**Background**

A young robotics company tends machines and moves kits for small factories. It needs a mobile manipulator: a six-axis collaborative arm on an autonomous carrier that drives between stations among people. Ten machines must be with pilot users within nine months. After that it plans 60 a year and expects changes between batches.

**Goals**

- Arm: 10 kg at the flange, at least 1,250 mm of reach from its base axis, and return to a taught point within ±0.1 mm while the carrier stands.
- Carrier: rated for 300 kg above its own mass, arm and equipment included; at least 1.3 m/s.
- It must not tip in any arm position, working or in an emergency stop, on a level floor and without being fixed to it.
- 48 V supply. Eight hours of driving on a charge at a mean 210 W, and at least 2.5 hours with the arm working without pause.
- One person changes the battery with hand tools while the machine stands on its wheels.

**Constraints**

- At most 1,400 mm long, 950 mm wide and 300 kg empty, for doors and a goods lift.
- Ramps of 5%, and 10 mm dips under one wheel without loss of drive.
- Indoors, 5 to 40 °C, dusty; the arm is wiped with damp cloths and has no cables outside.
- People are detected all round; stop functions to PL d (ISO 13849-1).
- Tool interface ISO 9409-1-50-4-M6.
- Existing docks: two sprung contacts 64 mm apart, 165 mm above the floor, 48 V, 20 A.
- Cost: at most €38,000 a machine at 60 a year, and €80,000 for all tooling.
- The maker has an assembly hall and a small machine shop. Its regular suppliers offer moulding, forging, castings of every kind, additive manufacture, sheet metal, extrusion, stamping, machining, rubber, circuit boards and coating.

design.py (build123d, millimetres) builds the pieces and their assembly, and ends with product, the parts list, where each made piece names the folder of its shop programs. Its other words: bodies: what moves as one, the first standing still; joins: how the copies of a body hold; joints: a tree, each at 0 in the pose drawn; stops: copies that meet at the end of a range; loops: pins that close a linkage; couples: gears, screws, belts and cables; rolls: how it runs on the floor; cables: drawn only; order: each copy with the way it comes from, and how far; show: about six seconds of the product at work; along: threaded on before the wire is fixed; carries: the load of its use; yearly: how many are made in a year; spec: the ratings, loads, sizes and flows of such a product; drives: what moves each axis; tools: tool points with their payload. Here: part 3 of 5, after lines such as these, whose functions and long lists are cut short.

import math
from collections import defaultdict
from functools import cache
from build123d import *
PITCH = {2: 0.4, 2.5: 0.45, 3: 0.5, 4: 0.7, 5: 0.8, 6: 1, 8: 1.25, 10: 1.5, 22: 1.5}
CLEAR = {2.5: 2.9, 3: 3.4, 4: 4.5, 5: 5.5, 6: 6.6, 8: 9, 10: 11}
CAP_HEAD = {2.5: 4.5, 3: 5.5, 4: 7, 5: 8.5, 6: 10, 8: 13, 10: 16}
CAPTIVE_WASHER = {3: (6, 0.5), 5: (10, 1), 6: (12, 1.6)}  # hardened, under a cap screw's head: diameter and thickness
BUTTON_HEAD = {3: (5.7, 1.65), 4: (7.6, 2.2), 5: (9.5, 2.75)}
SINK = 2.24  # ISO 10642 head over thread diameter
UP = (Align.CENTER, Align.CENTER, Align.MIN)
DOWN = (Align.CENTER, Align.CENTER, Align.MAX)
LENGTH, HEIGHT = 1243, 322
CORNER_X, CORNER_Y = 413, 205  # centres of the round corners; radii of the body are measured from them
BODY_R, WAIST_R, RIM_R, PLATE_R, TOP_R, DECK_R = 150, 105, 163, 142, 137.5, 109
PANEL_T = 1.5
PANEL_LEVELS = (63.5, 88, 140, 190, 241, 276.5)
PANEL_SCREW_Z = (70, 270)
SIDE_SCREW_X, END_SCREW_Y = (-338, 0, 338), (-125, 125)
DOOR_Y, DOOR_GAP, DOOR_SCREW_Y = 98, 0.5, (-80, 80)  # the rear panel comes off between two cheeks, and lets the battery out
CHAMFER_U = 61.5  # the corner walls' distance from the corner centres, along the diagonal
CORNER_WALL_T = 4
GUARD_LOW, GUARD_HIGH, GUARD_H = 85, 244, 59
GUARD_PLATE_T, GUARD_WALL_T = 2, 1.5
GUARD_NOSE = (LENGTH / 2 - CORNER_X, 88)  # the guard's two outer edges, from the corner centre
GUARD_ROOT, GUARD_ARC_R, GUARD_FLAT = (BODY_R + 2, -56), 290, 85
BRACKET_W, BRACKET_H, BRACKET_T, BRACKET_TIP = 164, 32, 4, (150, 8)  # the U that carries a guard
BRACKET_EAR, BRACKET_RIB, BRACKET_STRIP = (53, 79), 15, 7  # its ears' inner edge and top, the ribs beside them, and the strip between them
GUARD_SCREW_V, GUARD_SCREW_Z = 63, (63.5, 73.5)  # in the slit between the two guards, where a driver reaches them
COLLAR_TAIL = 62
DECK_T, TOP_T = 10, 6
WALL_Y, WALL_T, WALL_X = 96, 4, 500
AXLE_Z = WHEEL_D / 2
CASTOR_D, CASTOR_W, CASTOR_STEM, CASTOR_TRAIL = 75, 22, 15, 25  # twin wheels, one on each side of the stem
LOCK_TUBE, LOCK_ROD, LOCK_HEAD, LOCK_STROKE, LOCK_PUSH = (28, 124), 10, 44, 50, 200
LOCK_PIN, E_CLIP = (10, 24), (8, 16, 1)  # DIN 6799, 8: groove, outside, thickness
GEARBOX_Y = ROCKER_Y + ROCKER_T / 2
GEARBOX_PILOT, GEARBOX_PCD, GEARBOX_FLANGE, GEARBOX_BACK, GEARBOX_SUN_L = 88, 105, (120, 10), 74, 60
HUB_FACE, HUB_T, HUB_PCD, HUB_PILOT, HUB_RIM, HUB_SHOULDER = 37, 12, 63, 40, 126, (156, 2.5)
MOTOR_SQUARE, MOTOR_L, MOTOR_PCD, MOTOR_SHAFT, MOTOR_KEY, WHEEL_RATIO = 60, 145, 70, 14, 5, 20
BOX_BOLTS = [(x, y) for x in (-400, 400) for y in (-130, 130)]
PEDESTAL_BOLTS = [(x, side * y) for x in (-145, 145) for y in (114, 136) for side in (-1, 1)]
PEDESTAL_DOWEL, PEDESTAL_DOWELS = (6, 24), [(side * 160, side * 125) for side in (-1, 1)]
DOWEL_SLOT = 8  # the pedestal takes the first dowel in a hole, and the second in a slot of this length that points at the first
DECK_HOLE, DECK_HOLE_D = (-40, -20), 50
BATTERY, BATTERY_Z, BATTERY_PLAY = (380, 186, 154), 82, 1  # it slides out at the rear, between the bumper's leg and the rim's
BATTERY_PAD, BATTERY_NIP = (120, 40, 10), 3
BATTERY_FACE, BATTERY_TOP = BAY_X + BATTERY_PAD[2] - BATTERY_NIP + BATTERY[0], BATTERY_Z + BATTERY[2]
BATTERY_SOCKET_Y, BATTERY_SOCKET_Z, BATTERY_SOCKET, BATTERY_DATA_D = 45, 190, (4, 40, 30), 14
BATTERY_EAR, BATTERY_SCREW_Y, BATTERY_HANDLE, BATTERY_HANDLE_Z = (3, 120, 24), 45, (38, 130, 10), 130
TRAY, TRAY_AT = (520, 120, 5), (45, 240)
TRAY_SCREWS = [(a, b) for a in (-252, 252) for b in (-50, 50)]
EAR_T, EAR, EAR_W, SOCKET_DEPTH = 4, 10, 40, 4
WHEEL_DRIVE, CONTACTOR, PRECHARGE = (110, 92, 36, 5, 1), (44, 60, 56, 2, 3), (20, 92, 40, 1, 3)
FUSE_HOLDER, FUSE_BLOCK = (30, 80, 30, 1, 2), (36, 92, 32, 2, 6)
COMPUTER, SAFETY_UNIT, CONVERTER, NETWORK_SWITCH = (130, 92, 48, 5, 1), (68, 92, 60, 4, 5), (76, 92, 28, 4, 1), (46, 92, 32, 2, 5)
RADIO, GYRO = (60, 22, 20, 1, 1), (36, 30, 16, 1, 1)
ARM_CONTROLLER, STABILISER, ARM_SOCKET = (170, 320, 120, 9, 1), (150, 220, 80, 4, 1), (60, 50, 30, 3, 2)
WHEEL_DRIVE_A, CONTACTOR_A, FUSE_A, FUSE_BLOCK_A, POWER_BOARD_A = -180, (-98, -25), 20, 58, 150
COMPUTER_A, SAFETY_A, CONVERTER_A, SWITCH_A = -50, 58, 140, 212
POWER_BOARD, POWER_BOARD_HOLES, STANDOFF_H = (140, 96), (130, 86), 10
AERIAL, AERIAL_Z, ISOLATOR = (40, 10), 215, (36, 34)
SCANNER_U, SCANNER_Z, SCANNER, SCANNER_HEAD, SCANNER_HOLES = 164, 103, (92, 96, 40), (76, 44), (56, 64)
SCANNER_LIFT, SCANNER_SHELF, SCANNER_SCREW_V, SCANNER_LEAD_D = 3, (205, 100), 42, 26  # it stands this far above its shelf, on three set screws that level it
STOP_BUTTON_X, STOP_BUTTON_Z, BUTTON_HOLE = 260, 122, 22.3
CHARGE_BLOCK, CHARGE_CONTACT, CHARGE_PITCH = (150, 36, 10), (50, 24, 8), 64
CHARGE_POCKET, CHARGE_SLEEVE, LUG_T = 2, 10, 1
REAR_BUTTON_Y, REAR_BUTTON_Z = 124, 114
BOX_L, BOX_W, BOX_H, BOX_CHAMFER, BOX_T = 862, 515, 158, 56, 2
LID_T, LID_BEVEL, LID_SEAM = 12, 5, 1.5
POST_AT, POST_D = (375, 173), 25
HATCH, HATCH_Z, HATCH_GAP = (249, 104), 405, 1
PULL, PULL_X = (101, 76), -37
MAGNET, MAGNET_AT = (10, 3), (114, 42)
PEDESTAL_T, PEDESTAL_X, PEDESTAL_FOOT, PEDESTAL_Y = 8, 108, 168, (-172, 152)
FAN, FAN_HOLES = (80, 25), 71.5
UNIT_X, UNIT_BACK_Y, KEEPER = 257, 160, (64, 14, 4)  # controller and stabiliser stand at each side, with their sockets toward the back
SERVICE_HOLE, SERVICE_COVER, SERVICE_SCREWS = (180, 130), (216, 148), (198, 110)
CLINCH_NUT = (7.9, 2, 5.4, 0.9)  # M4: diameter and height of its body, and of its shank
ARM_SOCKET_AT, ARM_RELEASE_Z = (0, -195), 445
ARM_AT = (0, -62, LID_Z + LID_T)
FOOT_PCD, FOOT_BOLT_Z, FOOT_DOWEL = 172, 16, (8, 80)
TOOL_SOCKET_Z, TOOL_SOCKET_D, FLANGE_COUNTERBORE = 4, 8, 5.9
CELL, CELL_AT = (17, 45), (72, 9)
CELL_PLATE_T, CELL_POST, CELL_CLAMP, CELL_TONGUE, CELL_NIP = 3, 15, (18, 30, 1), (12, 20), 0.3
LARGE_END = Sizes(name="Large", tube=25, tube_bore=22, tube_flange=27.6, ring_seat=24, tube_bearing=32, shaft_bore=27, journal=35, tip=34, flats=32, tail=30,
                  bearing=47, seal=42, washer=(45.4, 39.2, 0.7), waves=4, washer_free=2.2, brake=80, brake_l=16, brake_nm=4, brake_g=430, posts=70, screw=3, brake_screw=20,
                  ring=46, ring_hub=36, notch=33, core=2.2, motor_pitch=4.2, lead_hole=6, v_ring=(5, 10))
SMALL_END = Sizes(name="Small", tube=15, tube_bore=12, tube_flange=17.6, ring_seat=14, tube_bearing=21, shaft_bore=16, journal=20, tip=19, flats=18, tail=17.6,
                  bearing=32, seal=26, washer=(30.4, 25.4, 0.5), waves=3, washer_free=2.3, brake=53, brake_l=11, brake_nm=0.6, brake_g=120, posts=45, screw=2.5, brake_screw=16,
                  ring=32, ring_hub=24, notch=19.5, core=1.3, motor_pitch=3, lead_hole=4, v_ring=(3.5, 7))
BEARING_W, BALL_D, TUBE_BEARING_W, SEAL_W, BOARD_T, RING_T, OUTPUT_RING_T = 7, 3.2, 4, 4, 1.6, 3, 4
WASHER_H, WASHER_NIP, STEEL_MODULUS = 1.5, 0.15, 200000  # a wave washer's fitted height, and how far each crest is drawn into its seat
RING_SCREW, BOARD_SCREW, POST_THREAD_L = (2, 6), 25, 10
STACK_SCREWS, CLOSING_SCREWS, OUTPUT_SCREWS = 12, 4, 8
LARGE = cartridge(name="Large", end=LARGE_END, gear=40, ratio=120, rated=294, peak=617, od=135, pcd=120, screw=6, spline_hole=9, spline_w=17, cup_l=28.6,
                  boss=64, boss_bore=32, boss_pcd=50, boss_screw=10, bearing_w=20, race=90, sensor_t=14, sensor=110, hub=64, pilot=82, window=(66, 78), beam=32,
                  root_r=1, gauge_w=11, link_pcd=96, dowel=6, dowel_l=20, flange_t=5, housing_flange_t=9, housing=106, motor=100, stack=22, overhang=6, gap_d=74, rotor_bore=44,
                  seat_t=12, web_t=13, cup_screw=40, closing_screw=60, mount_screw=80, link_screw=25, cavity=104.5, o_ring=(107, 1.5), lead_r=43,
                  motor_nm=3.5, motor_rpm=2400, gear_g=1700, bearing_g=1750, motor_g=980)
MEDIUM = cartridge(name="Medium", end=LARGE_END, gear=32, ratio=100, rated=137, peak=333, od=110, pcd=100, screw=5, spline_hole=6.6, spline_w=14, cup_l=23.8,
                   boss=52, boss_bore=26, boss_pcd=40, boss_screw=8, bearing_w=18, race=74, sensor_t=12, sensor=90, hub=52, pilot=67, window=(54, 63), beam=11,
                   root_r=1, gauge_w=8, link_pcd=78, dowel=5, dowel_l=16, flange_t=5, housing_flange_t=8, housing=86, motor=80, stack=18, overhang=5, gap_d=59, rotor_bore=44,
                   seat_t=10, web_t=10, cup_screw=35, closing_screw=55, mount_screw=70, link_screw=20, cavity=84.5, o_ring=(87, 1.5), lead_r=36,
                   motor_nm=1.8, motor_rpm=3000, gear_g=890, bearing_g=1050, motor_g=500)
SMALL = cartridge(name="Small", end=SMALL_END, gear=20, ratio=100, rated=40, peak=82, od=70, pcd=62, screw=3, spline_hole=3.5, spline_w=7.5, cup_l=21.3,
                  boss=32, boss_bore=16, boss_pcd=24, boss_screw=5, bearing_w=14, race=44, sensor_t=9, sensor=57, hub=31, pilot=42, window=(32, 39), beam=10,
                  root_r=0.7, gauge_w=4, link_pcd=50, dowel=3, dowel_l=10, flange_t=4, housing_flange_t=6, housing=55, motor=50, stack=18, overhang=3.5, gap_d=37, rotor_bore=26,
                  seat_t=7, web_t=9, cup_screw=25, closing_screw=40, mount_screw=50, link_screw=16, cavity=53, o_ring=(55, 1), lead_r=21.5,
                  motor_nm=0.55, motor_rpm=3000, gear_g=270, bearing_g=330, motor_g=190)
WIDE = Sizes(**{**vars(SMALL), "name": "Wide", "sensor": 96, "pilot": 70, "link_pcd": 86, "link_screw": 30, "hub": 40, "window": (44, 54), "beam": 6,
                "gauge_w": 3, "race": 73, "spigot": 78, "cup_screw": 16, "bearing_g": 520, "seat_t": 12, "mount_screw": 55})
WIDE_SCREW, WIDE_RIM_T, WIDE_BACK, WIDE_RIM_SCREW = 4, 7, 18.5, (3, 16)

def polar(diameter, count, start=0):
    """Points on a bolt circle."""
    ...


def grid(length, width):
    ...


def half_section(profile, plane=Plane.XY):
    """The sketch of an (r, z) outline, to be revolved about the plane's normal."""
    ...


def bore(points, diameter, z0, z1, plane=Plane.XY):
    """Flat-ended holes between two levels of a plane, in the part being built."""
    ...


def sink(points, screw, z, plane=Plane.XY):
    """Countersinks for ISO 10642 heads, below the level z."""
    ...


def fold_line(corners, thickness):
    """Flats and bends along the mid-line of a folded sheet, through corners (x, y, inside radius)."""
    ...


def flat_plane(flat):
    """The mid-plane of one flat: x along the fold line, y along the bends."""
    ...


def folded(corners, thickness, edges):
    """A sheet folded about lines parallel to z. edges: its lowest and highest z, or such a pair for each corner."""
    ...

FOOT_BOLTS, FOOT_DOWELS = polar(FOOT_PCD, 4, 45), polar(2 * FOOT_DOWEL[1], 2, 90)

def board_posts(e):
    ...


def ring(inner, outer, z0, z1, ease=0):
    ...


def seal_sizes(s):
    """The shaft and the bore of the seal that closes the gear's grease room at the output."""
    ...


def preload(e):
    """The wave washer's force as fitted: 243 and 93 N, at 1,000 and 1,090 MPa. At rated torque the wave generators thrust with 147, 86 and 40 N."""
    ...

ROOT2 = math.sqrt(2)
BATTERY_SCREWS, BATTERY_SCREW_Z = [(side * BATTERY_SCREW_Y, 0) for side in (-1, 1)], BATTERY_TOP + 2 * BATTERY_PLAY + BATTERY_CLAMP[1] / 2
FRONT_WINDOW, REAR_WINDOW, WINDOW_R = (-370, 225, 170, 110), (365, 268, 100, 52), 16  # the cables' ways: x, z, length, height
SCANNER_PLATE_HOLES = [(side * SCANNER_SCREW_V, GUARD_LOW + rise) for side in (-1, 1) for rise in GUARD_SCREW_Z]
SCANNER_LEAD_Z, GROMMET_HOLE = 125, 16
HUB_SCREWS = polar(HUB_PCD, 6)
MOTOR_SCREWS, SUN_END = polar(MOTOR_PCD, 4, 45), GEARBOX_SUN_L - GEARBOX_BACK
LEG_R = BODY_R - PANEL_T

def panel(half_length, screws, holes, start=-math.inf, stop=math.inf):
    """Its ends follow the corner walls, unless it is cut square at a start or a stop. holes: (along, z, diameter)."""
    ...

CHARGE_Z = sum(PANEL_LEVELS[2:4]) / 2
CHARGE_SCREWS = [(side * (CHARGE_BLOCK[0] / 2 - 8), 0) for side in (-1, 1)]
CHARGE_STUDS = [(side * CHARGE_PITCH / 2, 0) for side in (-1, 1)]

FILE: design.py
@cache
def make_right_cheek():
    """It carries brake release and reset button."""
    return panel(CORNER_Y, END_SCREW_Y[:1], [(-REAR_BUTTON_Y, z, BUTTON_HOLE) for z in (REAR_BUTTON_Z, CHARGE_Z)], stop=-DOOR_Y - DOOR_GAP)


def collar_line():
    r = BODY_R - PANEL_T / 2
    return [(r, -COLLAR_TAIL), (r, r, LEG_R), (-COLLAR_TAIL, r)]


COLLAR_SCREW = Plane((0, 0, 0), (-1, 1, 0), (1, 1, 0))


def collar(low, high, screw_z):
    """A strip rolled round a corner centre."""
    with BuildPart() as strip:
        add(folded(collar_line(), PANEL_T, (low, high)))
        bore([(0, screw_z)], CLEAR[4], LEG_R - 1, BODY_R + 1, COLLAR_SCREW)
    return strip.part


@cache
def make_upper_collar():
    return collar(GUARD_HIGH + 0.3, PANEL_LEVELS[-1], PANEL_SCREW_Z[1])


@cache
def make_lower_collar():
    return collar(PANEL_LEVELS[0], GUARD_LOW - 0.3, PANEL_SCREW_Z[0])


def diagonal(x, y):
    """From the carrier's axes at a corner centre to u, outward along the diagonal, and v across it."""
    return (x + y) / ROOT2, (x - y) / ROOT2

def guard_line(inset=GUARD_WALL_T / 2):
    """The guard's plan in (u, v): a wing, an edge, the bowed nose, an edge, a wing."""
    (u0, v0), (u1, v1) = diagonal(*GUARD_ROOT), diagonal(*GUARD_NOSE)
    bow = v1 * math.tan(math.asin((v1 - 10) / GUARD_ARC_R))
    u0, v0, u1, v1 = u0 - inset / 2, v0 - inset, u1 - inset, v1 - inset * 0.8
    return [(u0, -v0), (u1, -v1, 2), (u1 + bow, 0, GUARD_ARC_R), (u1, v1, 2), (u0, v0)]


@cache
def make_guard_wall():
    """It stands on the guard plate; each wing sweeps down to its root."""
    flats, _ = fold_line(guard_line(), GUARD_WALL_T)
    with BuildPart() as wall:
        add(folded(guard_line(), GUARD_WALL_T, (GUARD_PLATE_T, GUARD_H)))
        for flat, root, way in ((flats[0], 0, 1), (flats[-1], flats[-1].length, -1)):
            crest = root + way * (flat.length - GUARD_FLAT)
            with BuildSketch(flat_plane(flat)):
                with BuildLine():
                    ThreePointArc((crest, GUARD_H), (root + way * 24, GUARD_H - 18), (root, GUARD_PLATE_T + 5))
                    Polyline((root, GUARD_PLATE_T + 5), (root - way, GUARD_PLATE_T + 5), (root - way, GUARD_H + 1), (crest, GUARD_H + 1), (crest, GUARD_H))
                make_face()
            extrude(amount=GUARD_WALL_T, both=True, mode=Mode.SUBTRACT)
    return wall.part


def guard_bracket_line():
    u, v = CHAMFER_U + BRACKET_T / 2, (BRACKET_W - BRACKET_T) / 2
    return [(BRACKET_TIP[0], -v), (u, -v, BRACKET_T), (u, v, BRACKET_T), (BRACKET_TIP[0], v)]


BRACKET_SCREWS = [(side * GUARD_SCREW_V, z) for side in (-1, 1) for z in GUARD_SCREW_Z]


@cache
def make_guard_bracket():
    """Its two ears are screwed to the corner wall, and its two cheeks are welded along the guard plate.."""
    (inner, top), face, (tip, tip_h) = BRACKET_EAR, CHAMFER_U + BRACKET_T, BRACKET_TIP
    with BuildPart() as bracket:
        add(folded(guard_bracket_line(), BRACKET_T, (GUARD_PLATE_T, top)))
        with BuildSketch(Plane.XZ):
            Polygon((face + BRACKET_RIB, top), (face + 2 * BRACKET_RIB, BRACKET_H), (tip, tip_h), (tip, top), align=None)
        extrude(amount=BRACKET_W, both=True, mode=Mode.SUBTRACT)
        with BuildSketch(Plane.YZ):
            with Locations((0, BRACKET_STRIP + top / 2)):
                RectangleRounded(2 * inner, top, 2)  # the scanner's shelf passes here
        extrude(amount=face + 1, mode=Mode.SUBTRACT)
        bore(BRACKET_SCREWS, CLEAR[5], CHAMFER_U - 1, face + 1, Plane.YZ)
    return bracket.part


SCANNER_SCREWS = [(SCANNER_U + u, v) for u, v in grid(*SCANNER_HOLES)]
SCANNER_JACKS = [(SCANNER_U - SCANNER_HOLES[0] / 2, 0), *[(SCANNER_U + SCANNER_HOLES[0] / 2, side * (SCANNER_HOLES[1] / 2 - 11)) for side in (-1, 1)]]
SHELF_Z, SHELF = SCANNER_Z - SCANNER_LIFT, Plane((0, 0, 0), (1, 0, 0), (0, 1, 0))


def scanner_plate_line():
    u, z = CHAMFER_U + BRACKET_T / 2, SHELF_Z - BRACKET_T / 2
    return [(u, GUARD_LOW + BRACKET_EAR[1]), (u, z, BRACKET_T), (SCANNER_SHELF[0], z)]


@cache
def make_scanner_plate():
    """An angle on the corner wall that carries the scanner clear of the guards: x is u, y is up.."""
    with BuildPart() as plate:
        add(folded(scanner_plate_line(), BRACKET_T, (-SCANNER_SHELF[1] / 2, SCANNER_SHELF[1] / 2)))
        bore(SCANNER_PLATE_HOLES, CLEAR[5], -CHAMFER_U - BRACKET_T - 1, 1 - CHAMFER_U, Plane.ZY)
        bore([(0, SCANNER_LEAD_Z)], SCANNER_LEAD_D, -CHAMFER_U - BRACKET_T - 1, 1 - CHAMFER_U, Plane.ZY)
        bore(SCANNER_SCREWS, CLEAR[5], SHELF_Z - BRACKET_T - 1, SHELF_Z + 1, SHELF)
        bore(SCANNER_JACKS, 5, SHELF_Z - BRACKET_T - 1, SHELF_Z + 1, SHELF)
    return plate.part


@cache
def make_guard_plate():
    """x is u, y is v."""
    flats, _ = fold_line(guard_line(0), 0)
    tips = [f.start + f.way * f.length for f in flats]
    root, tab = flats[0].start.X, BRACKET_W / 2 + 8
    with BuildPart() as plate:
        with BuildSketch():
            with BuildLine():
                Polyline(tips[1], flats[1].start, tips[0], flats[0].start, (root, -tab), (CHAMFER_U, -tab), (CHAMFER_U, tab), (root, tab),
                         tips[3], flats[3].start, tips[2], flats[2].start)
                RadiusArc(flats[2].start, tips[1], GUARD_ARC_R)
            make_face()
        extrude(amount=GUARD_PLATE_T, dir=(0, 0, 1))
    return plate.part


POWER_UNITS = [("Wheel drive", WHEEL_DRIVE, WHEEL_DRIVE_A), *[("Contactor", CONTACTOR, a) for a in CONTACTOR_A], ("Precharge unit", PRECHARGE, sum(CONTACTOR_A) / 2),
               ("Fuse holder", FUSE_HOLDER, FUSE_A), ("Fuse block", FUSE_BLOCK, FUSE_BLOCK_A)]
CONTROL_UNITS = [("Wheel drive", WHEEL_DRIVE, WHEEL_DRIVE_A), ("Navigation computer", COMPUTER, COMPUTER_A), ("Safety controller", SAFETY_UNIT, SAFETY_A),
                 ("Converter", CONVERTER, CONVERTER_A), ("Network switch", NETWORK_SWITCH, SWITCH_A)]
POWER_POSTS = [(POWER_BOARD_A + a, b) for a, b in grid(*POWER_BOARD_HOLES)]


def ear_holes(size, a=0):
    return [(a, side * (size[1] + EAR) / 2) for side in (-1, 1)]


def tray(units, posts=()):
    with BuildPart() as plate:
        with BuildSketch():
            RectangleRounded(*TRAY[:2], 5)
        extrude(amount=TRAY[2])
        bore(TRAY_SCREWS, CLEAR[4], 0, TRAY[2])
        bore([p for _, size, a in units for p in ear_holes(size, a)], 4, 0, TRAY[2])
        if posts:
            bore(posts, 3, 0, TRAY[2])
    return plate.part


@cache
def make_power_tray():
    return tray(POWER_UNITS, POWER_POSTS)


@cache
def make_control_tray():
    return tray(CONTROL_UNITS)


@cache
def make_power_board():
    with BuildPart() as board:
        with BuildSketch():
            RectangleRounded(*POWER_BOARD, 3)
        extrude(amount=BOARD_T)
        bore(grid(*POWER_BOARD_HOLES), 3.2, 0, BOARD_T)
    return board.part


def socket_planes(size, at_end=False):
    """The floors of a unit's sockets, row by row from the top: on its face, or in one row on its end."""
    length, width, height, columns, rows = size
    across = [(length - 6) * ((k + 0.5) / columns - 0.5) for k in range(columns)]
    if at_end:
        return [Plane((x, width / 2 - SOCKET_DEPTH, height - 30), (1, 0, 0), (0, 1, 0)) for x in across]
    return [Plane.XY.shift_origin((x, (width / 2 - 11) * (1 - 2 * row / max(rows - 1, 1)), 0)).offset(height - SOCKET_DEPTH) for row in range(rows) for x in across]


def unit(size, fins=0, hole=CLEAR[4], at_end=False):
    """A bought electric unit: a case with two mounting ears, sockets and cooling fins."""
    length, width, height, columns, _ = size
    with BuildPart() as case:
        Box(length, width, height, align=UP)
        chamfer(case.edges().filter_by(Axis.Z), 2)
        Box(min(length - 6, EAR_W), width + 2 * EAR, EAR_T, align=UP)
        bore(ear_holes(size), hole, 0, EAR_T)
        with Locations(*socket_planes(size, at_end)):
            Box((length - 6) / columns - 4, 10, SOCKET_DEPTH, align=UP, mode=Mode.SUBTRACT)
        if fins:
            with Locations((0, -14, height)):
                with GridLocations((length - 8) / fins, 0, fins, 1):
                    Box((length - 8) / fins / 2, width - 28, 12, mode=Mode.SUBTRACT)
    return case.part


@cache
def make_wheel_drive():
    return unit(WHEEL_DRIVE, 10)


@cache
def make_contactor():
    return unit(CONTACTOR)


@cache
def make_precharge_unit():
    return unit(PRECHARGE)


@cache
def make_fuse_holder():
    return unit(FUSE_HOLDER)


@cache
def make_fuse_block():
    return unit(FUSE_BLOCK)


@cache
def make_navigation_computer():
    return unit(COMPUTER, 12)


@cache
def make_safety_controller():
    return unit(SAFETY_UNIT)


@cache
def make_converter():
    return unit(CONVERTER, 8)


@cache
def make_network_switch():
    return unit(NETWORK_SWITCH)


@cache
def make_inertial_sensor():
    return unit(GYRO)


@cache
def make_radio():
    return unit(RADIO, hole=3)


@cache
def make_arm_controller():
    return unit(ARM_CONTROLLER, 12, at_end=True)


@cache
def make_stabiliser():
    return unit(STABILISER, 12, at_end=True)


@cache
def make_arm_socket():
    return unit(ARM_SOCKET)


@cache
def make_battery():
    """x = 0 is the face toward the door, z = 0 the underside."""
    (length, width, height), (reach, span, bar) = BATTERY, BATTERY_HANDLE
    with BuildPart() as pack:
        Box(length, width, height, align=(Align.MAX, Align.CENTER, Align.MIN))
        fillet(pack.edges().filter_by(Axis.X), 8)
        chamfer(pack.faces().sort_by(Axis.X)[0].edges(), 3)
        with Locations((0, 0, height)):
            Box(*BATTERY_EAR, align=(Align.MAX, Align.CENTER, Align.MIN))
        bore([(y, BATTERY_SCREW_Z - BATTERY_Z) for y, _ in BATTERY_SCREWS], CLEAR[6], -BATTERY_EAR[0], 0, Plane.YZ)
        with BuildSketch(Plane.XY.offset(BATTERY_HANDLE_Z - BATTERY_Z)):
            RectangleRounded(2 * reach, span, 1.5 * bar)
            RectangleRounded(2 * (reach - bar), span - 2 * bar, bar / 2, mode=Mode.SUBTRACT)
        extrude(amount=bar / 2, both=True)  # the handle that it is drawn out by
        with Locations(*[(-BATTERY_SOCKET[0] / 2, side * BATTERY_SOCKET_Y, BATTERY_SOCKET_Z - BATTERY_Z) for side in (-1, 1)]):
            Box(*BATTERY_SOCKET, mode=Mode.SUBTRACT)  # load and charge sockets
        bore([(0, BATTERY_SOCKET_Z - BATTERY_Z)], BATTERY_DATA_D, -BATTERY_SOCKET[0], 0, Plane.YZ)  # the manager's CAN socket
        with Locations((-length / 2, 0, height)):
            Box(100, 40, 40, mode=Mode.SUBTRACT)  # hand hold
    return pack.part


@cache
def make_battery_pad():
    with BuildPart() as pad:
        Box(*BATTERY_PAD, align=UP)
    return pad.part


@cache
def make_scanner():
    """x is u, from the middle of the case."""
    with BuildPart() as scanner:
        Box(*SCANNER, align=UP)
        fillet(scanner.edges().filter_by(Axis.Z), 8)
        with Locations((8, 0, SCANNER[2])):
            Cone(SCANNER_HEAD[0] / 2 - 7, SCANNER_HEAD[0] / 2, SCANNER_HEAD[1] - 8, align=UP)
        with Locations((8, 0, SCANNER[2] + SCANNER_HEAD[1] - 8)):
            Cylinder(SCANNER_HEAD[0] / 2 + 1, 8, align=UP)
        bore(grid(*SCANNER_HOLES), 5, 0, 12)
    return scanner.part


BUTTON_COLLAR, BUTTON_RISE, BUTTON_TRAVEL, BUTTON_DEEP = 12, 30, 4, 44


def button_body(collar):
    """A 22 mm panel unit with its contact blocks; the panel's face is z = 0."""
    with BuildPart() as body:
        revolve(half_section([(0, -BUTTON_DEEP + 22), (11, -BUTTON_DEEP + 22), (11, 0), (14.5, 0), (14.5, collar, 1), (0, collar)]), Axis.Z)
        with Locations((0, 0, -BUTTON_DEEP)):
            Box(15, 15, 22, align=UP)
    return body.part


@cache
def make_stop_button():
    with BuildPart() as body:
        add(button_body(BUTTON_COLLAR))
        bore([(0, 0)], 20.2, BUTTON_COLLAR - 3 - BUTTON_TRAVEL, BUTTON_COLLAR)
    return body.part


@cache
def make_stop_button_head():
    with BuildPart() as head:
        revolve(half_section([(0, BUTTON_COLLAR - 3), (10, BUTTON_COLLAR - 3), (10, BUTTON_COLLAR + BUTTON_TRAVEL), (14.5, BUTTON_COLLAR + BUTTON_TRAVEL), (14.5, BUTTON_RISE - 8),
                              (20, BUTTON_RISE - 8, 1), (20, BUTTON_RISE, 2), (0, BUTTON_RISE)]), Axis.Z)
    return head.part


@cache
def make_reset_button():
    with BuildPart() as button:
        add(button_body(8))
        Cylinder(11, 11, align=UP)
    return button.part


@cache
def make_brake_release():
    with BuildPart() as button:
        add(button_body(11))
        bore([(0, 0)], 22, 8, 11)  # a shroud keeps it from being knocked
    return button.part


@cache
def make_main_switch():
    """It goes in from behind the panel, and its nut from the front."""
    (d, deep), neck = ISOLATOR, BUTTON_COLLAR
    with BuildPart() as switch:
        revolve(half_section([(0, -deep), (d / 2, -deep, 2), (d / 2, -PANEL_T), (11, -PANEL_T), (11, neck, 1), (0, neck)]), Axis.Z)
        Box(7, 18, 2 * neck, align=UP)
    return switch.part


@cache
def make_aerial():
    with BuildPart() as aerial:
        revolve(half_section([(0, -14), (11, -14, 1), (11, 0), (AERIAL[0] / 2, 0), (AERIAL[0] / 2, AERIAL[1], 3), (0, AERIAL[1])]), Axis.Z)
    return aerial.part


@cache
def make_panel_nut():
    with BuildPart() as nut:
        with BuildSketch():
            RegularPolygon(14.5, 8)
            Circle(11, mode=Mode.SUBTRACT)
        extrude(amount=-6)
    return nut.part


@cache
def make_charging_block():
    with BuildPart() as block:
        Box(*CHARGE_BLOCK, align=UP)
        bore(CHARGE_SCREWS, 4, 0, CHARGE_BLOCK[2])
        bore(CHARGE_STUDS, CHARGE_SLEEVE + 0.2, 0, CHARGE_BLOCK[2])
        with BuildSketch(Plane.XY.offset(CHARGE_BLOCK[2])):
            with Locations(*CHARGE_STUDS):
                RectangleRounded(CHARGE_CONTACT[0] + 0.4, CHARGE_CONTACT[1] + 0.4, 4.2)
        extrude(amount=-CHARGE_POCKET, mode=Mode.SUBTRACT)
    return block.part


@cache
def make_charging_contact():
    with BuildPart() as contact:
        with BuildSketch():
            RectangleRounded(*CHARGE_CONTACT[:2], 4)
        extrude(amount=CHARGE_CONTACT[2])
        bore([(0, 0)], 6, 0, CHARGE_CONTACT[2])
    return contact.part


@cache
def make_contact_sleeve():
    """It carries the current and the screw's pull from lug to contact, past the plastic block."""
    return ring(6.4, CHARGE_SLEEVE, 0, CHARGE_BLOCK[2] - CHARGE_POCKET)


@cache
def make_cable_lug():
    with BuildPart() as lug:
        with BuildSketch():
            Circle(6)
            Circle(3.2, mode=Mode.SUBTRACT)
        extrude(amount=LUG_T)
        with Locations((0, 7, 0)):
            Box(4, 3.6, 14, align=UP)
    return lug.part


# ================================================================ arm module: box, lid, pedestal
POSTS = grid(2 * POST_AT[0], 2 * POST_AT[1])
ARM_BOLTS = [(ARM_AT[0] + x, ARM_AT[1] + y) for x, y in FOOT_BOLTS]
ARM_DOWELS = [(ARM_AT[0] + x, ARM_AT[1] + y) for x, y in FOOT_DOWELS]
ARM_HOLE_D = 50
FAN_SCREWS = grid(FAN_HOLES, FAN_HOLES)
SERVICE_Z = HEIGHT + SERVICE_COVER[1] / 2 + 1  # the middle of the service covers and of their fans
COVER_SCREWS = grid(*SERVICE_SCREWS)


def octagon(inset=0):
    """The box's plan, anticlockwise from the back of its rear end."""
    x, y, c = BOX_L / 2 - inset, BOX_W / 2 - inset, BOX_CHAMFER - inset * (2 - ROOT2)
    return [(x, y - c), (x - c, y), (c - x, y), (-x, y - c), (-x, c - y), (c - x, -y), (x - c, -y), (x, c - y)]


def box_front_line():
    points = octagon(BOX_T / 2)
    return [(x, y, BOX_T) for x, y in [*points[3:], points[0]]]


def box_back_line():
    (x0, y0), b, c, _ = octagon(BOX_T / 2)[:4]
    trim = 0.6  # room for the corner weld
    return [(x0 - trim, y0 + trim), (*b, BOX_T), (*c, BOX_T), (trim - x0, y0 + trim)]


@cache
def make_box_front():
    with BuildPart() as wall:
        add(folded(box_front_line(), BOX_T, (0, BOX_H)))
        with Locations((0, -BOX_W / 2, HATCH_Z - HEIGHT)):
            Box(HATCH[0] + 2 * HATCH_GAP, 3 * BOX_T, HATCH[1] + 2 * HATCH_GAP, mode=Mode.SUBTRACT)
    return wall.part


@cache
def make_box_back():
    """The far side. Controller and stabiliser slide out through its two openings, with lid and arm in place."""
    with BuildPart() as wall:
        add(folded(box_back_line(), BOX_T, (0, BOX_H)))
        with BuildSketch(Plane.XZ.offset(-BOX_W / 2)):
            with GridLocations(2 * UNIT_X, 0, 2, 1):
                RectangleRounded(SERVICE_HOLE[0], 2 * SERVICE_HOLE[1], 5)
                with Locations(*[(x, SERVICE_Z - HEIGHT + z) for x, z in COVER_SCREWS]):
                    Circle(CLINCH_NUT[2] / 2)
            with Locations((0, ARM_RELEASE_Z - HEIGHT)):
                Circle(BUTTON_HOLE / 2)
        extrude(amount=BOX_T, mode=Mode.SUBTRACT)
    return wall.part


@cache
def make_service_cover():
    """It carries a fan behind a grille."""
    with BuildPart() as plate:
        with BuildSketch():
            RectangleRounded(*SERVICE_COVER, 5)
            for row in range(-3, 4):
                with Locations((0, 9 * row)):
                    SlotOverall(2 * round(math.sqrt(37 ** 2 - (9 * row) ** 2)), 5, mode=Mode.SUBTRACT)
        extrude(amount=BOX_T)
        bore(FAN_SCREWS + COVER_SCREWS, CLEAR[4], 0, BOX_T)
    return plate.part


@cache
def make_unit_keeper():
    """It stands on the box's floor, and a unit's inner ear slides under it."""
    with BuildPart() as keeper:
        with BuildSketch():
            Rectangle(*KEEPER[:2], align=(Align.CENTER, Align.MIN))
            Rectangle(EAR_W + 0.6, 2 * (EAR_T + 0.3), mode=Mode.SUBTRACT)
        extrude(amount=KEEPER[2])
    return keeper.part


BOX_UNITS = [(name, size, x, UNIT_BACK_Y - size[1] / 2) for name, size, x in (("Arm controller", ARM_CONTROLLER, UNIT_X), ("Stabiliser", STABILISER, -UNIT_X))]
BOX_UNIT_SCREWS = [(x, UNIT_BACK_Y + EAR / 2) for _, _, x, _ in BOX_UNITS] + [(ARM_SOCKET_AT[0] + y, ARM_SOCKET_AT[1] + x) for x, y in ear_holes(ARM_SOCKET)]


@cache
def make_box_floor():
    with BuildPart() as floor:
        with BuildSketch():
            Polygon(*octagon(BOX_T + 0.3), align=None)
        extrude(amount=BOX_T)
        bore(BOX_BOLTS + PEDESTAL_BOLTS + PEDESTAL_DOWELS, CLEAR[6], 0, BOX_T)
        bore([DECK_HOLE], DECK_HOLE_D, 0, BOX_T)
        bore(BOX_UNIT_SCREWS, CLEAR[4], 0, BOX_T)
    return floor.part


POST_H, POST_THREAD = BOX_H - BOX_T, 24


def box_post_profile():
    return [(0, 0), (POST_D / 2, 0, 0.5), (POST_D / 2, POST_H, 0.5), (5, POST_H), (5, POST_H - POST_THREAD), (0, POST_H - POST_THREAD)]


@cache
def make_box_post():
    with BuildPart() as post:
        revolve(half_section(box_post_profile()), Axis.Z)
    return post.part


HATCH_MAGNETS = grid(2 * MAGNET_AT[0], 2 * MAGNET_AT[1])


@cache
def make_hatch_frame():
    """It is welded behind the opening and holds four magnets."""
    with BuildPart() as frame:
        with BuildSketch():
            RectangleRounded(HATCH[0] + 26, HATCH[1] + 26, 6)
            RectangleRounded(HATCH[0] - 44, HATCH[1] - 16, 6, mode=Mode.SUBTRACT)
        extrude(amount=MAGNET[1])
        bore(HATCH_MAGNETS, MAGNET[0] + 0.1, 0, MAGNET[1])
    return frame.part


@cache
def make_hatch():
    with BuildPart() as hatch:
        with BuildSketch():
            RectangleRounded(*HATCH, 1)
            with Locations((PULL_X, 0)):
                RectangleRounded(PULL[0] + 1, PULL[1] + 1, 1.5, mode=Mode.SUBTRACT)
        extrude(amount=BOX_T)
    return hatch.part


@cache
def make_hatch_pull():
    """A flush pull whose rim is bonded behind the hatch."""
    with BuildPart() as pull:
        with BuildSketch():
            RectangleRounded(*PULL, 1)
        extrude(amount=BOX_T)
        Box(PULL[0] + 10, PULL[1] + 8, 2, align=DOWN)
        with Locations((-6, 0, 0)):
            Box(36, 34, 15, align=DOWN)
        with Locations((-6, 0, BOX_T)):
            Box(32, 15, 7, align=DOWN, mode=Mode.SUBTRACT)
        with Locations((-6, 0, -1)):
            Box(32, 30, 12, align=DOWN, mode=Mode.SUBTRACT)  # a fingertip hooks behind the mouth
    return pull.part


@cache
def make_lid():
    with BuildPart() as lid:
        with BuildSketch():
            Polygon(*octagon(), align=None)
        extrude(amount=LID_T)
        chamfer(lid.edges().group_by(Axis.Z)[-1], LID_BEVEL)
        chamfer(lid.edges().group_by(Axis.Z)[0], LID_SEAM)  # it makes the groove between lid and box
        bore(POSTS, CLEAR[10], 0, LID_T)
        sink(POSTS, 10, LID_T)
        bore(ARM_BOLTS + ARM_DOWELS, CLEAR[8], 0, LID_T)
        bore([ARM_AT[:2]], ARM_HOLE_D, 0, LID_T)
    return lid.part


def pedestal_line():
    """A hat section: x as the carrier's, y up from the box's floor."""
    t, top = PEDESTAL_T, POST_H - PEDESTAL_T / 2
    return [(-PEDESTAL_FOOT, t / 2), (-PEDESTAL_X, t / 2, 1.25 * t), (-PEDESTAL_X, top, 1.25 * t), (PEDESTAL_X, top, 1.25 * t), (PEDESTAL_X, t / 2, 1.25 * t), (PEDESTAL_FOOT, t / 2)]


def dowel_slot():
    (x0, y0), (x1, y1) = PEDESTAL_DOWELS
    with BuildSketch() as slot:
        with Locations((x1, y1)):
            SlotOverall(DOWEL_SLOT, PEDESTAL_DOWEL[0], math.degrees(math.atan2(y1 - y0, x1 - x0)))
    return slot.sketch


@cache
def make_pedestal():
    """z is the carrier's -y.."""
    with BuildPart() as pedestal:
        add(folded(pedestal_line(), PEDESTAL_T, (-PEDESTAL_Y[1], -PEDESTAL_Y[0])))
        level = Plane((0, 0, 0), (1, 0, 0), (0, 1, 0))
        bore(PEDESTAL_BOLTS, CLEAR[6], -1, PEDESTAL_T + 0.01, level)
        bore(PEDESTAL_DOWELS[:1], PEDESTAL_DOWEL[0], -1, PEDESTAL_T + 0.01, level)
        extrude(level * dowel_slot(), amount=2 * PEDESTAL_T, both=True, mode=Mode.SUBTRACT)
        bore(ARM_BOLTS, 8, POST_H - PEDESTAL_T - 0.01, POST_H + 1, level)
        bore(ARM_DOWELS, FOOT_DOWEL[0], POST_H - PEDESTAL_T - 0.01, POST_H + 1, level)
        bore([ARM_AT[:2]], ARM_HOLE_D, POST_H - PEDESTAL_T - 1, POST_H + 1, level)
        with BuildSketch(Plane.YZ):
            with Locations(*[(POST_H / 2, z) for z in (-70, 80)]):
                RectangleRounded(70, 110, 20)
        extrude(amount=PEDESTAL_FOOT, both=True, mode=Mode.SUBTRACT)
    return pedestal.part


@cache
def make_fan():
    with BuildPart() as frame:
        with BuildSketch():
            RectangleRounded(FAN[0], FAN[0], 4)
            Circle(38.2, mode=Mode.SUBTRACT)
        extrude(amount=FAN[1])
        Cylinder(16, 3, align=UP)
        for angle in (45, 135):
            Box(FAN[0], 4, 3, rotation=(0, 0, angle), align=UP)
        Cylinder(3, 15, align=UP)
        bore(FAN_SCREWS, 4, 0, FAN[1])
    return frame.part


@cache
def make_fan_rotor():
    with BuildPart() as rotor:
        revolve(half_section([(3.1, 3.3), (16, 3.3), (16, 23, 2), (0, 23), (0, 15.2), (3.1, 15.2)]), Axis.Z)
        with PolarLocations(25, 7):
            with Locations((0, 0, 13.5)):
                Box(22, 20, 1.2, rotation=(45, 0, 0))
    return rotor.part


# ================================================================ small bought parts and fasteners
def grommet_section(seat, wall):
    """The (r, z) outline of a rubber channel on the edge of a hole."""
    lip = seat + 1.5
    return [(seat - 2.5, -2, 0.6), (seat, -2), (lip, 0), (seat, 0), (seat, wall), (lip + 0.5, wall), (lip + 0.5, wall + 2, 0.6), (seat - 2.5, wall + 2, 0.6)]


def grommet(hole, wall):
    with BuildPart() as part:
        revolve(half_section(grommet_section(hole / 2, wall)), Axis.Z)
    return part.part


@cache
def make_grommet():
    return grommet(GROMMET_HOLE, CORNER_WALL_T)


@cache
def make_deck_grommet():
    return grommet(DECK_HOLE_D, DECK_T + BOX_T)


@cache
def make_lid_grommet():
    return grommet(ARM_HOLE_D, PEDESTAL_T + LID_T)


def window_liner(window):
    """Grommet strip round a window of the long wall."""
    length, height = window[2:]
    x, y = length / 2, height / 2
    with BuildPart() as liner:
        with BuildLine():
            FilletPolyline((x, 0.1), (x, y), (-x, y), (-x, -y), (x, -y), (x, -0.1), radius=WINDOW_R)
        sweep(half_section(grommet_section(x, WALL_T), Plane((0, 0.1, 0))))
    return liner.part


@cache
def make_front_liner():
    return window_liner(FRONT_WINDOW)


@cache
def make_rear_liner():
    return window_liner(REAR_WINDOW)


@cache
def make_clinch_nut():
    """Its shank is pressed into the sheet, which ends at z = 0."""
    across, height, shank, depth = CLINCH_NUT
    with BuildPart() as nut:
        revolve(half_section([(2, -depth), (shank / 2, -depth), (shank / 2, 0), (across / 2, 0), (across / 2, height), (2, height)]), Axis.Z)
    return nut.part


@cache
def make_magnet():
    return ring(0, MAGNET[0], 0, MAGNET[1])


@cache
def make_status_lamp():
    with BuildPart() as lamp:
        Box(24, 10, 3, align=DOWN)
    return lamp.part


@cache
def make_backup_cell():
    return ring(0, CELL[0], -CELL[1] / 2, CELL[1] / 2, 0.5)


@cache
def make_cell_plug():
    with BuildPart() as plug:
        Box(10, 18, 8, align=UP)
    return plug.part


@cache
def make_tool_socket():
    with BuildPart() as socket:
        revolve(half_section([(0, -8), (4, -8), (4, 0), (5, 0), (5, 3, 0.5), (3, 3), (3, -2), (0, -2)]), Axis.Z)
    return socket.part


@cache
def standoff(length, stud):
    """A male-female M3 hexagon standoff; its stud points to -z."""
    with BuildPart() as post:
        with BuildSketch():
            RegularPolygon(2.75, 6, major_radius=False)
        extrude(amount=length)
        Cylinder(1.5, stud, align=DOWN)
        bore([(0, 0)], 3, length - 7, length)
    return post.part


@cache
def dowel(d, length):
    return ring(0, d, 0, length, 0.1 * d)


@cache
def screw(standard, d, length):
    """The head bears on z = 0 and the shank points to -z; a countersunk head and a set screw lie below z = 0."""
    tip = [(0, -length), (d / 2, -length, min(0.12 * d, 0.6))]
    if standard == "ISO4762":
        top, key = d, {2.5: 2, 3: 2.5, 4: 3, 5: 4, 6: 5, 8: 6, 10: 8}[d]
        head = [(d / 2, 0), (CAP_HEAD[d] / 2, 0), (CAP_HEAD[d] / 2, top, 0.1 * d)]
    elif standard == "ISO7380":
        (across, top), key = BUTTON_HEAD[d], {3: 2, 4: 2.5, 5: 3}[d]
        head = [(d / 2, 0), (across / 2, 0), (across / 2, 0.15 * top), (0.45 * across, 0.4 * top), (0.22 * across, top)]
    elif standard == "ISO4026":
        top, key, head = 0, {2: 0.9, 5: 2.5}[d], [(d / 2, 0)]
    else:
        top, key = 0, {4: 2.5, 6: 4, 10: 6}[d]
        head = [(d / 2, (1 - SINK) * d / 2), (SINK * d / 2, 0)]
    with BuildPart() as bolt:
        revolve(half_section([*tip, *head, (0, top)]), Axis.Z)
        with BuildSketch(Plane.XY.offset(top)):
            RegularPolygon(key / 2, 6, major_radius=False)
        extrude(amount=-0.45 * d, mode=Mode.SUBTRACT)
    return bolt.part


@cache
def washer_screw(d, length):
    """A cap screw and its captive washer, which bears on z = 0."""
    across, thick = CAPTIVE_WASHER[d]
    with BuildPart() as bolt:
        Cylinder(across / 2, thick, align=UP)
        with Locations((0, 0, thick)):
            add(screw("ISO4762", d, length))
    return bolt.part


# ================================================================ the pieces
STEEL, SHEET, ALLOY, CAST, PROFILE = "mild steel S235", "steel DC01", "aluminium 6061-T6", "aluminium A356", "aluminium 6063-T6"
BLACK, GREY, WHITE, GREEN = "#1b1b1d paint", "#2c2d30 paint", "#dcdcde paint", "#17a526 paint"
CARTRIDGES, ENDS = (LARGE, MEDIUM, SMALL), (LARGE_END, SMALL_END)
PIECES = {}


def made(material, finish, *names):
    for name in names:
        PIECES[name] = {"folder": name.lower().replace(" ", "_"), "material": material, "finish": finish}


def bought(name, sold_as, material, finish, grams, threads=()):
    PIECES[name] = {"bought": sold_as, "material": material, "finish": finish, "grams": grams} | ({"threads": list(threads)} if threads else {})


def threads(points, d, z0, z1, male=False, pitch=None):
    return [{"male": male, "d": d, "pitch": pitch or PITCH[d], "from": [x, y, z0], "to": [x, y, z1]} for x, y in points]


made(STEEL, BLACK, "Base plate", "Top frame", "Long wall", "Bay wall", "Castor beam", "Corner wall", "Cross shaft", "Stop bar",
     "Rocker plate", "Rocker pad", "Rocker boss", "Battery clamp", "Battery tray", "Pedestal", "Scanner plate", "Lock lug")
made(PROFILE, BLACK, "Bumper", "Rim", "Trim")
made(SHEET, GREY, "Side panel", "Front panel", "Rear panel", "Left cheek", "Right cheek", "Upper collar", "Lower collar", "Guard wall", "Guard plate",
     "Box front", "Box back", "Box floor", "Hatch", "Service cover")
made(STEEL, GREY, "Guard bracket", "Box post", "Hatch frame", "Unit keeper")
made(ALLOY, BLACK, "Deck", "Lid")
made(ALLOY, "aluminium", "Wheel hub", "Power tray", "Control tray", "Cell plate")
made("aluminium 5052-H32", "aluminium", "Cell clamp")
made("acetal (POM)", "black plastic", "Charging block")
made("copper", "silver", "Charging contact")
made(CAST, GREY, "Foot")  # the foundry delivers all six castings in the T6 temper
made(CAST, WHITE, "Shoulder", "Upper arm", "Elbow", "Forearm", "Wrist")

made("PA12", WHITE, "Shoulder cover", "Root cover", "Top cover", "Elbow cover", "Forearm cover", "Wrist cover")
made("foam", "light grey rubber", "Shoulder gasket", "Root gasket", "Top gasket", "Elbow gasket", "Forearm gasket", "Wrist gasket")  # closed-cell EPDM
made("PA12", GREEN, "J1 ring", "J4 ring", "J6 ring")
made("PA12", "black plastic", "Inner cap", *[f"{e.name} cable guide" for e in ENDS])
made("PA12", GREY, "Hatch pull")
made("resin", "#17a526 plastic", "Status lens")  # a light guide of clear resin, tinted green
made(ALLOY, "#2c2d30 anodised aluminium", "Tool flange")
made("aluminium 7075-T6", "aluminium", *[f"{s.name} torque sensor" for s in (MEDIUM, SMALL, WIDE)])
made("steel 42CrMo4", "steel", "Large torque sensor")  # hardened and tempered to 1,000 MPa
made("steel C45", "steel", *[f"{e.name} ring hub" for e in ENDS])
made("FR4", "green plastic", "Power board", *[f"{e.name} driver board" for e in ENDS])

for s in CARTRIDGES:
    made(ALLOY, "aluminium", *[f"{s.name} {part}" for part in ("gear housing", "front flange", "motor housing", "cable tube")])
    made("steel C45", "steel", f"{s.name} rotor shaft")
    gear = f"strain wave reducer, cup component set {s.gear}, {s.ratio} to 1, {s.rated} N m, hollow wave generator"
    for part, share in (("circular spline", 0.48), ("flexspline", 0.21), ("wave generator", 0.31)):
        bought(f"{s.name} {part}", gear, "alloy steel", "steel", round(share * s.gear_g))
    bearing = f"crossed roller bearing with mounting holes, {s.boss_bore} x {s.od} x {s.bearing_w}"
    bought(f"{s.name} output bearing outer", bearing, "bearing steel", "steel", round(0.55 * s.bearing_g), threads(polar(s.pcd, STACK_SCREWS), s.screw, s.z_cup, s.sensor_t + 3))
    bought(f"{s.name} output bearing inner", bearing, "bearing steel", "steel", round(0.45 * s.bearing_g))
    PIECES[f"{s.name} O-ring"] = {"bought": "ORING {}x{}".format(*s.o_ring), "material": "rubber NBR"}
    bought(f"{s.name} face seal", f"slim V-ring seal for a {s.sensor} mm seat, {s.end.v_ring[0]} x {s.end.v_ring[1]}", "rubber NBR", "black rubber", round(s.sensor / 12))
    motor = f"frameless torque motor {s.motor} x {s.stack}, bore {s.rotor_bore}, 48 V, {s.motor_nm} N m, {s.motor_rpm} rpm, with thermistor"
    bought(f"{s.name} stator", motor, "electrical steel and copper", "copper", round(0.68 * s.motor_g))
    bought(f"{s.name} rotor", motor, "steel and magnets", "nickel", round(0.32 * s.motor_g))

for s in (*CARTRIDGES, WIDE):
    bought(f"{s.name} output seal", "rotary shaft seal {} x {} x {}".format(*seal_sizes(s), SEAL_W), "rubber NBR", "black rubber", round(seal_sizes(s)[0] / 8))
    bought(f"{s.name} gauge bridge", f"two-channel strain gauge bridge 2 x 1000 ohm with amplifiers{' of threefold gain' if s is LARGE else ''}, on flexible circuit {s.window[1]}", "polyimide", "#b9772a plastic", round((s.gauge_w + 3) / 20, 1))

WIDE_BEARING = f"sealed crossed roller bearing with mounting holes, {WIDE.hub + 2} x {WIDE.sensor} x {WIDE.z_cup - WIDE_RIM_T}, static rating 15 kN"
bought("Wide bearing inner", WIDE_BEARING, "bearing steel", "steel", round(0.52 * WIDE.bearing_g), threads(polar(WIDE.pcd, STACK_SCREWS), WIDE.screw, WIDE.z_cup, WIDE.sensor_t + 3))
bought("Wide bearing outer", WIDE_BEARING, "bearing steel", "steel", round(0.48 * WIDE.bearing_g))

for e, number, thin in zip(ENDS, (6807, 6804), (6705, 6702)):
    bearing = f"BEARING {number}" if e is SMALL_END else f"ball bearing {number}-2RS, {e.journal} x {e.bearing} x {BEARING_W}"
    bought(f"{e.name} rotor bearing inner", bearing, "bearing steel", "steel", round(0.3 * e.journal))
    bought(f"{e.name} rotor bearing outer", bearing, "bearing steel", "steel", round(0.38 * e.bearing))
    bearing = f"sealed ball bearing {thin}-2RS, {e.tube} x {e.tube_bearing} x {TUBE_BEARING_W}"
    bought(f"{e.name} tube bearing inner", bearing, "bearing steel", "steel", round(0.12 * e.tube, 1))
    bought(f"{e.name} tube bearing outer", bearing, "bearing steel", "steel", round(0.12 * e.tube_bearing, 1))
    bought(f"{e.name} wave washer", "wave spring washer {} x {} x {}, {} waves, free height {}, {} N at {}".format(*e.washer, e.waves, e.washer_free, preload(e), WASHER_H),
           "spring steel", "blackened steel", round(e.bearing * e.washer[2] / 15, 1))
    PIECES[f"{e.name} wave washer"]["flexible"] = True
    bought(f"{e.name} rotor seal", f"rotary shaft seal {e.journal} x {e.seal} x {SEAL_W}", "rubber NBR", "black rubber", 3)
    brake = f"spring-applied brake {e.brake_nm} N m, 48 V 8 W, hollow shaft, {e.brake} x {e.brake_l}"
    bought(f"{e.name} brake", brake, "steel", "blackened steel", round(0.85 * e.brake_g), threads(board_posts(e), e.screw, e.brake_l, e.brake_l - POST_THREAD_L))
    bought(f"{e.name} brake disc", brake, "steel", "steel", round(0.15 * e.brake_g))
    bought(f"{e.name} encoder reader", f"dual absolute encoder read head {e.brake}, 3.3 V, BiSS, on spacers", "FR4", "green plastic", round(e.brake / 4))
    bought(f"{e.name} motor encoder ring", f"absolute magnetic encoder ring {e.ring}, bore {e.ring_hub}, 17 bit", "steel", "blackened steel", round(e.ring / 3.5))
    bought(f"{e.name} output encoder ring", f"absolute magnetic encoder ring {e.ring}, bore {e.ring_seat}, 20 bit, for a set screw", "steel", "blackened steel", round(e.ring / 1.5),
           [{"male": False, "d": RING_SCREW[0], "pitch": PITCH[RING_SCREW[0]], "from": [0, -e.ring / 2, OUTPUT_RING_T / 2], "to": [0, -e.ring_seat / 2, OUTPUT_RING_T / 2]}])

J1_BRAKE = f"spring-applied brake 1 N m, 48 V 8 W, hollow shaft, {LARGE_END.brake} x {LARGE_END.brake_l}"
for part in ("brake", "brake disc"):
    PIECES[f"J1 {part}"] = PIECES[f"Large {part}"] | {"bought": J1_BRAKE}

GEARBOX = f"planetary wheel gearbox {WHEEL_RATIO} to 1, 100 N m, 6 kN on its output bearings"
WHEEL_MOTOR = "servo motor 60 mm, 48 V 400 W, 1.27 N m, 3000 rpm, with 24 V brake and encoder"
CASTOR = f"AGV twin-wheel swivel castor, polyurethane wheels {CASTOR_D} x {CASTOR_W} on ball bearings, 400 kg"
LOCK = f"lockable gas spring {LOCK_ROD}/{LOCK_TUBE[0]}, stroke {LOCK_STROKE}, {LOCK_PUSH} N, rigid to 3 kN both ways, with forks and a release solenoid 24 V 8 W"
STOP_BUTTON = "low emergency stop switch 22 mm, mushroom 40, pull release, two NC channels"
AXIAL_FAN = "axial fan 80 x 25 with brushless motor, 24 V 2.4 W"
BUTTON_THREAD = threads([(0, 0)], 22, -0.5, -13, male=True)
bought("Gearbox housing", GEARBOX, "steel", "blackened steel", 2600, threads(MOTOR_SCREWS, 5, -GEARBOX_BACK, 12 - GEARBOX_BACK))
bought("Gearbox output", GEARBOX, "steel", "steel", 1200, threads(HUB_SCREWS, 8, HUB_FACE, HUB_FACE - 8.7))
bought("Gearbox sun", GEARBOX, "steel", "steel", 160)
bought("Wheel motor", WHEEL_MOTOR, "aluminium, steel and copper", "black paint", 1500)
bought("Wheel motor shaft", WHEEL_MOTOR, "steel", "steel", 350)
bought("Tyre", "polyurethane band tyre 200 x 50, bore 150, 500 kg", "polyurethane on a steel band", "#e8731a rubber", 1500)
bought("Castor plate", CASTOR, "zinc steel", "zinc steel", 470)
bought("Castor fork", CASTOR, "zinc steel", "zinc steel", 440)
bought("Castor wheel", CASTOR, "polyurethane on aluminium", "dark grey plastic", 210)
bought("Rocker lock", LOCK, "steel", "black paint", 270)
bought("Rocker lock rod", LOCK, "steel", "zinc steel", 340)
bought("Lock pin", "headed pin {} x {} with a groove for an E-clip".format(*LOCK_PIN), "steel", "zinc steel", 17)
PIECES["E-clip"] = {"bought": f"DIN6799 {E_CLIP[0]}"}
bought("Rocker bush", "flanged composite bush 25 x 28 x 16.5", "steel and PTFE", "bronze", 19)
bought("Circlip", "shaft circlip DIN 471 25 x 1.2, groove 23.9 x 1.3", "spring steel", "blackened steel", 1.8)
PIECES["Circlip"]["flexible"] = True
bought("Battery", "lithium iron phosphate battery 48 V 37 Ah, 100 A, with protection, thermistors, a manager on CAN and a fused charge port that gives no current back",
       "cells in a steel case", "dark blue paint", 19000)
bought("Battery pad", "self-adhesive closed-cell foam strip {} x {} x {}".format(*BATTERY_PAD), "foam", "black rubber", 12)
bought("Wheel drive", "servo drive 48 V, 15 A, 40 A peak, CAN, safe torque off, encoder output", "aluminium", "aluminium", 450)
bought("Contactor", "two-pole DC contactor 48 V 100 A, 24 V coil, mirror contact", "plastic", "black plastic", 320)
bought("Precharge unit", "precharge unit 48 V: two-pole relay with 24 V coil, resistor 10 ohm 50 W, fuse 5 A", "aluminium", "aluminium", 120)
bought("Fuse holder", "bolt-down fuse holder with fuse 58 V 80 A", "plastic", "black plastic", 90)
bought("Fuse block", "four-way fuse block 58 V with two feeds and their minus bars: 20 A, 20 A, 40 A; 7.5 A", "plastic", "black plastic", 160)
bought("Navigation computer", "fanless industrial computer 24 V 35 W", "aluminium", "aluminium", 900)
bought("Safety controller", "safety controller PL d, 24 V, 20 inputs, 2 encoder inputs, 10 two-pole outputs of 2 A, with timed stops", "plastic", "yellow plastic", 350)
bought("Converter", "DC-DC converter 48 V to 24 V, 240 W", "aluminium", "aluminium", 400)
bought("Network switch", "Ethernet switch, 8 ports, 24 V 4 W", "steel", "dark grey paint", 200)
bought("Inertial sensor", "inertial sensor, 24 V, CAN", "aluminium", "black plastic", 40)
bought("Radio", "Wi-Fi client with aerial socket, 24 V 3 W", "plastic", "black plastic", 40, threads(ear_holes(RADIO), 3, 0, EAR_T))
bought("Arm controller", "robot controller 48 V DC, six axes on CAN, with safety processor, slow output fuse 20 A and a two-channel safe brake output 48 V 1 A",
       "steel", "light grey paint", 9000)
bought("Arm socket", "keyed socket block, two poles of 40 A and a six-pole bus", "PA6", "black plastic", 70)
bought("Stabiliser", "DC stabiliser 48 V 1500 W with brake chopper", "aluminium", "aluminium", 3500)
bought("Scanner", "safety laser scanner 275 degrees, 24 V 5 W, with its ranges on Ethernet", "aluminium and plastic", "black plastic", 700, threads(grid(*SCANNER_HOLES), 5, 0, 12))
bought("Light strip", "silicone LED strip 10 x 10, 24 V 35 W, green", "silicone", "#a8ffb4 plastic", 330)
bought("Stop button", STOP_BUTTON, "PA6", "#8c1015 plastic", 42, BUTTON_THREAD)
bought("Stop button head", STOP_BUTTON, "PA6", "#c4141c plastic", 14)
bought("Reset button", "lit push button 22 mm, 24 V, 1 NO", "PA6", "blue plastic", 35, BUTTON_THREAD)
bought("Brake release", "shrouded push button 22 mm, 24 V, 2 NO", "PA6", "black plastic", 35, BUTTON_THREAD)
bought("Main switch", "rotary battery isolator for a 22 mm hole, 48 V 100 A", "PA6", "black plastic", 80, threads([(0, 0)], 22, -0.5, BUTTON_COLLAR, male=True))
bought("Aerial", "panel aerial 2.4 and 5 GHz, M22 stud", "ABS", "black plastic", 25, BUTTON_THREAD)
bought("Panel nut", "fixing ring M22 x 1.5", "PA6", "grey plastic", 4, threads([(0, 0)], 22, 0, -6))
for name, hole, wall, grams in (("Grommet", GROMMET_HOLE, CORNER_WALL_T, 1), ("Deck grommet", DECK_HOLE_D, DECK_T + BOX_T, 8), ("Lid grommet", ARM_HOLE_D, PEDESTAL_T + LID_T, 12)):
    bought(name, f"open grommet for a {hole} mm hole in a {wall} mm wall", "rubber EPDM", "black rubber", grams)
for name, grams in (("Front liner", 16), ("Rear liner", 10)):
    bought(name, f"grommet strip for a {WALL_T} mm edge, cut to the {name.split()[0].lower()} window", "rubber EPDM", "black rubber", grams)
bought("Contact sleeve", f"copper spacer {CHARGE_SLEEVE} x 6.4 x {CHARGE_BLOCK[2] - CHARGE_POCKET}", "copper", "tin", 3.3)
bought("Cable lug", "angled cable lug M6, 6 mm2", "copper", "tin", 2.4)
bought("Fan", AXIAL_FAN, "PBT", "black plastic", 44, threads(FAN_SCREWS, 4, 0, FAN[1]))
bought("Fan rotor", AXIAL_FAN, "PBT", "dark grey plastic", 30)
bought("Status lamp", "LED module 12 V 0.5 W, green", "FR4", "white plastic", 2)
bought("Backup cell", "lithium primary cell CR17450, 3 V, with thermal protection and a blocking diode in its leads", "steel", "blue plastic", 24)
bought("Cell plug", "keyed two-pole plug and socket, 2.5 mm pitch", "PA6", "white plastic", 2)
bought("Tool socket", "M8 panel socket, 4 poles, 24 V 1 A and CAN", "brass", "nickel", 5, threads([(0, 0)], TOOL_SOCKET_D, 0, -7, male=True, pitch=1))
for name, length, stud in (("Board standoff", STANDOFF_H, 4), ("Cell standoff", CELL_POST, 6)):
    bought(name, f"hexagon standoff M3 x {length}, male-female", "brass", "nickel", length / 5, threads([(0, 0)], 3, length, length - 7) + threads([(0, 0)], 3, 0, -stud, male=True))
PIECES["Clinch nut"] = {"bought": "CLINCH M4"}
PIECES["Magnet"] = {"bought": f"MAGNET {MAGNET[0]}x{MAGNET[1]}"}


# ================================================================ where the pieces go, and in what order
PLACES, BODIES = defaultdict(list), defaultdict(list)
JOINS, JOINTS, LOOPS, COUPLES, DRIVES, STOPS, ORDER = ([] for _ in range(7))
WORLD, FLIP, UPRIGHT = Location(), Rot(180, 0, 0), Rot(90, 0, 0)  # UPRIGHT stands a flat piece up: its y becomes z, its z becomes -y
CAP, BUTTON, SUNK, SET = "ISO4762", "ISO7380", "ISO10642", "ISO4026"
SCREW_NAMES = {CAP: "Cap screw", BUTTON: "Button screw", SUNK: "Countersunk screw", SET: "Set screw"}


def place(piece, at, body="carrier"):
    """Adds a copy to a body and gives its name."""
    PLACES[piece].append(at)
    BODIES[body].append(f"{piece}-{len(PLACES[piece])}")
    return BODIES[body][-1]


def spot(frame, x=0, y=0, z=0):
    return [round(c, 3) for c in (frame * Pos(x, y, z)).position]


def way(frame, x=0, y=0, z=1):
    return [round(c, 6) for c in (frame * Pos(x, y, z)).position - frame.position]


def put(copies, frame=None, travel=60):
    """A step of the order: the copies come in along the frame's z, from above it or, with a negative travel, from below."""
    step = {"put": copies if isinstance(copies, list) else [copies]}
    return step if frame is None else step | {"from": way(frame, z=math.copysign(1, travel)), "travel": abs(travel)}


def steered(step, *moves):
    """The same step, with further straight moves on the way out."""
    return {"put": step["put"], "path": [[c * step["travel"] for c in step["from"]], *moves]}


def group(name, *steps):
    ORDER.append({"group": name, "steps": list(steps)})
    return f"@{name}"


def join(kind, first, *others):
    JOINS.extend([other, first, kind] for other in others)


def fasten(standard, d, length, frame, points=((0, 0),), body="carrier"):
    """The step that drives screws down the frame's z; their heads bear on its z = 0.
    Screws in metal are set with medium thread locker; those of the arm's drives are of class 12.9."""
    name = f"{SCREW_NAMES[standard]} M{d}x{length}"
    PIECES[name] = {"bought": f"{standard} M{d}x{length}"}
    return put([place(name, frame * Pos(x, y), body) for x, y in points], frame, length + 2)


def fasten_casting(d, length, frame, points, body):
    """The same for screws that bear on a casting. Their washers keep the pressure at 220 MPa or less, and A356 in the T6 temper bears 300."""
    name, (across, thick) = f"Washer screw M{d}x{length}", CAPTIVE_WASHER[d]
    bought(name, f"socket cap screw M{d} x {length}, class 12.9, with captive hardened washer {across} x {thick}", "alloy steel", "blackened steel",
           round(0.0062 * d * d * (length + 3.2 * d), 1), threads([(0, 0)], d, thick - length, min(thick - length + 2 * d + 12, -thick), male=True))
    return put([place(name, frame * Pos(x, y), body) for x, y in points], frame, length + 2)


def under(frame, z=0):
    """The frame for screws that are driven upward from the level z; its y is reversed."""
    return frame * Pos(0, 0, z) * FLIP


def pin(d, length, at, body="carrier"):
    PIECES[f"Dowel {d}x{length}"] = {"bought": f"ISO2338 {d}x{length}"}
    return place(f"Dowel {d}x{length}", at, body)


def hinge(name, on, moves, frame, **more):
    JOINTS.append({"name": name, "type": "hinge", "on": on, "moves": moves, "at": spot(frame), "axis": way(frame), **more})


# ---------------------------------------------------------------- carrier
SCANNER_CORNERS = (0, 2)
SIDES = {"left": -1, "right": 1}  # the carrier drives toward -x
TRAYS = {side: Plane((TRAY_AT[0], y * (WALL_Y + WALL_T), TRAY_AT[1]), (-y, 0, 0), (0, y, 0)).location for side, y in SIDES.items()}
AXLES = {side: Plane((0, y * GEARBOX_Y, AXLE_Z), (-y, 0, 0), (0, y, 0)).location for side, y in SIDES.items()}
PANELS = {name: Rot(0, 0, angle) * Pos(offset, 0) * UPRIGHT
          for name, angle, offset in (("rear", 0, CORNER_X), ("right", 90, CORNER_Y), ("front", 180, CORNER_X), ("left", 270, CORNER_Y))}
BATTERY_AT, REARWARD = Pos(BATTERY_FACE, 0, BATTERY_Z), Plane.YZ.location
EAR_AT = Pos(BATTERY_FACE, 0, BATTERY_SCREW_Z) * REARWARD
